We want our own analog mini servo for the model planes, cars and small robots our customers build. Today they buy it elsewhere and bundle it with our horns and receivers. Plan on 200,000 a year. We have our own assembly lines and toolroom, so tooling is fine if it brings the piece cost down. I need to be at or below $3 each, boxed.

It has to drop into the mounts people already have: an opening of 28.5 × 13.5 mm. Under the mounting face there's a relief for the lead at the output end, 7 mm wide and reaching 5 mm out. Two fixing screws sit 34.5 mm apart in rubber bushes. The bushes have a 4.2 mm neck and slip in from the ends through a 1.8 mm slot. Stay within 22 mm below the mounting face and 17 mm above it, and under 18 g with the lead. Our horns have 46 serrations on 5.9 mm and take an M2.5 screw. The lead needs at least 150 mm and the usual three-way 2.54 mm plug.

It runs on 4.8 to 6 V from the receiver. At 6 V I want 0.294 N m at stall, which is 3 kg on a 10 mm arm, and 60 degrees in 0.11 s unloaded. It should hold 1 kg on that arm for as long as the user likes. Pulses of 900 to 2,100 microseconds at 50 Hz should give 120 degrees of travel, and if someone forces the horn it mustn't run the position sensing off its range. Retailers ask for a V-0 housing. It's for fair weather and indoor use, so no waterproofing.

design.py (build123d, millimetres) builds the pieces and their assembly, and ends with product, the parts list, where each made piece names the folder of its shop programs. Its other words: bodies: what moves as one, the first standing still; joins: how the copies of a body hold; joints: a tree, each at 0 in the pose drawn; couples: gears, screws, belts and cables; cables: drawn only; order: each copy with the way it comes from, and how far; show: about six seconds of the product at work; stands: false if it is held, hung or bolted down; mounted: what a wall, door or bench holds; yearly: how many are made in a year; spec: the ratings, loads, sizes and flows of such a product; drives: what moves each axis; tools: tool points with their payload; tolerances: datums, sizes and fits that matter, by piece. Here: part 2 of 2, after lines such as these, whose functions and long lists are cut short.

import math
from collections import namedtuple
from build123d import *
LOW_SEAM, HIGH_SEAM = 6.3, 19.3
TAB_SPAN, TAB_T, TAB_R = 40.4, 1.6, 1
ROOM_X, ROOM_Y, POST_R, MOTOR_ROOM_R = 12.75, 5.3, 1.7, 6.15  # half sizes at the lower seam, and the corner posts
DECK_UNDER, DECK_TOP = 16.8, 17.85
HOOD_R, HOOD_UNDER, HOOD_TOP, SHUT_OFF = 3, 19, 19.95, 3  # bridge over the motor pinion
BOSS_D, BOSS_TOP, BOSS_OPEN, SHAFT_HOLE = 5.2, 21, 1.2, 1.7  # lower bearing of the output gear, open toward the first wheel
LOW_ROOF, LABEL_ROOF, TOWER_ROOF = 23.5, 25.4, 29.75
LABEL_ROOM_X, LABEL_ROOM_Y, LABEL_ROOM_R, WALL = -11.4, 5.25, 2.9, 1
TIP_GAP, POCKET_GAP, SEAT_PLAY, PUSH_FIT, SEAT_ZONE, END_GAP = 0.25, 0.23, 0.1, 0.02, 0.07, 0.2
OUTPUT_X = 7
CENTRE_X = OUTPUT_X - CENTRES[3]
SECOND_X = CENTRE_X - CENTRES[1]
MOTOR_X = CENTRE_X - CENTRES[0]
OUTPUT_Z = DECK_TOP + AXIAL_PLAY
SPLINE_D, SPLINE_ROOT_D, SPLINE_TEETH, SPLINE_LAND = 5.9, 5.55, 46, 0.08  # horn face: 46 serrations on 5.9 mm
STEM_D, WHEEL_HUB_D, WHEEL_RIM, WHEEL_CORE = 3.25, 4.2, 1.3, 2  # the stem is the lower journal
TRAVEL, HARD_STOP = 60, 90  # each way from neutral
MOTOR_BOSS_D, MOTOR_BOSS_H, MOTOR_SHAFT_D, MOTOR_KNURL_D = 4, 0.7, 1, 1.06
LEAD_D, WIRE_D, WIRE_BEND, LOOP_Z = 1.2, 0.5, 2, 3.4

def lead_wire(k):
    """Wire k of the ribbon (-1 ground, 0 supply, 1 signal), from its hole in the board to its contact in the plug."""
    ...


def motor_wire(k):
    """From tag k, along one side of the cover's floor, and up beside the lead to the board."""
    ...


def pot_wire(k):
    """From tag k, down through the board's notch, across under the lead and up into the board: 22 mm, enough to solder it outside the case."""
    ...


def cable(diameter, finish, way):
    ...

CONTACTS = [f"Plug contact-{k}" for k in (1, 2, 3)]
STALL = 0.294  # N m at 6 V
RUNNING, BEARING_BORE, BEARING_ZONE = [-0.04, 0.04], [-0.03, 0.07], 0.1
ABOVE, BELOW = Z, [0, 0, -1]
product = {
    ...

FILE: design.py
    # Supply: 4.8 to 6 V, 1.2 A at its peak and 1 A at stall, from the receiver through the red and brown wires (28 AWG) to J1; the orange wire brings the pulse.
    # Motor: the H-bridge Q1 to Q4, through the two wires at M1. Each switch has a line of its own from U1, with 15 microseconds of dead time.
    # When the pulses stop, the bridge opens and the shaft goes slack. There is no brake, fuse or stop button.
    # Logic: 3.3 V, 5 mA, from the regulator U2, for the controller U1 and the potentiometer.
    # The divider R6, R7 brings the supply's voltage to U1.
    # Potentiometer: across 3.3 V (0.7 mA), wiper to U1's position input, through the three wires at RV1.
    "cables": [
        *[cable(LEAD_D, finish, lead_wire(k)) for k, finish in ((-1, "#4a2a22 plastic"), (0, "#d0202a plastic"), (1, "#f08018 plastic"))],
        *[cable(WIRE_D, finish, motor_wire(k)) for k, finish in enumerate(("red plastic", "black plastic"))],
        *[cable(WIRE_D, finish, pot_wire(k)) for k, finish in enumerate(("red plastic", "yellow plastic", "green plastic"))],
    ],
    "order": [
        {"put": ["Middle case-1"]},
        {"group": "motor", "steps": [{"put": ["Motor-1", "Motor rotor-1"]}, {"put": ["Motor pinion-1"], "from": ABOVE, "travel": 4}]},
        # motor, potentiometer and lead are soldered to the board on the bench; it hangs outside on their wires until its own step
        {"put": ["@motor"], "from": BELOW, "travel": 20},
        {"put": ["Potentiometer-1", "Potentiometer shaft-1"], "from": BELOW, "travel": 22},
        {"put": ["Centre pin-1", "Second pin-1"], "from": ABOVE, "travel": 10},
        {"put": ["First gear-1"], "from": ABOVE, "travel": 13},
        {"put": ["Second gear-1"], "from": ABOVE, "travel": 12},
        {"put": ["Third gear-1"], "from": ABOVE, "travel": 10},
        {"put": ["Output gear-1"], "from": ABOVE, "travel": 13},
        {"put": ["Top case-1"], "from": ABOVE, "travel": 18},
        {"group": "board", "steps": [{"put": ["Control board-1"]}, {"put": ["Foam pad-1"], "from": ABOVE, "travel": 5}]},
        {"put": ["@board"], "from": BELOW, "travel": 14},
        # the lead comes with its plug, and is threaded through the grommet and soldered to the board before they go in
        {"put": ["Grommet-1"], "from": BELOW, "travel": 6},
        {"put": ["Plug-1", *CONTACTS], "from": [0, 1, 0], "travel": 10},
        {"put": ["Bottom cover-1"], "from": BELOW, "travel": 12},
        {"put": [f"Case screw-{k}" for k in (1, 2, 3, 4)], "from": BELOW, "travel": 25},
        {"put": ["Label-1"], "from": ABOVE, "travel": 8},
    ],
    "show": [
        {"move": {"output": TRAVEL}, "seconds": 1.2},
        {"move": {"output": -TRAVEL}, "seconds": 2},
        {"move": {"output": TRAVEL / 2}, "seconds": 1.2},
        {"move": {"output": -TRAVEL / 2}, "seconds": 0.8},
        {"move": {"output": 0}, "seconds": 0.8},
    ],
    "stands": False,
    "mounted": ["Top case-1"],
    # The seats that set the gears' centres, and the journals and bores that run, are held closer than the rest
    "tolerances": {
        "Middle case": {"datums": [[0, ROOM_Y + WALL, HIGH_SEAM - LOW_SEAM], *[[x, 0, z - LOW_SEAM] for x, z in ((CENTRE_X, DECK_TOP), (OUTPUT_X, BOSS_TOP - WALL))]],
                        "features": [{"at": [OUTPUT_X, 0, HIGH_SEAM - LOW_SEAM], "size": RUNNING, "position": BEARING_ZONE},
                                     *[{"at": [x, 0, z - LOW_SEAM], "position": SEAT_ZONE}
                                       for x, z in ((SECOND_X, HOOD_TOP), (MOTOR_X, DECK_UNDER + MOTOR_BOSS_H / 2))]]},
        "Top case": {"datums": [[0, ROOM_Y + WALL, 0], *[[x, 0, TOWER_ROOF - HIGH_SEAM] for x in (OUTPUT_X, CENTRE_X)]],
                     "features": [{"at": [OUTPUT_X, 0, TOWER_ROOF - HIGH_SEAM], "size": BEARING_BORE},
                                  *[{"at": [x, 0, z - HIGH_SEAM], "position": SEAT_ZONE} for x, z in ((CENTRE_X, TOWER_ROOF), (SECOND_X, LABEL_ROOF))]]},
        "Output gear": {"features": [{"at": [-d / 2, 0, z - OUTPUT_Z], "size": RUNNING} for d, z in ((SPLINE_D, TOWER_ROOF), (STEM_D, HIGH_SEAM))]},
        **{gear: {"features": [{"at": [0, 0, 2], "size": [-0.03, 0.05]}]} for gear in ("First gear", "Second gear", "Third gear")},
    },
    "spec": {"size": [TAB_SPAN, None, 35], "grams": 16, "volts": 6, "loads": [{"joint": "output", "newton_metres": STALL}]},
}
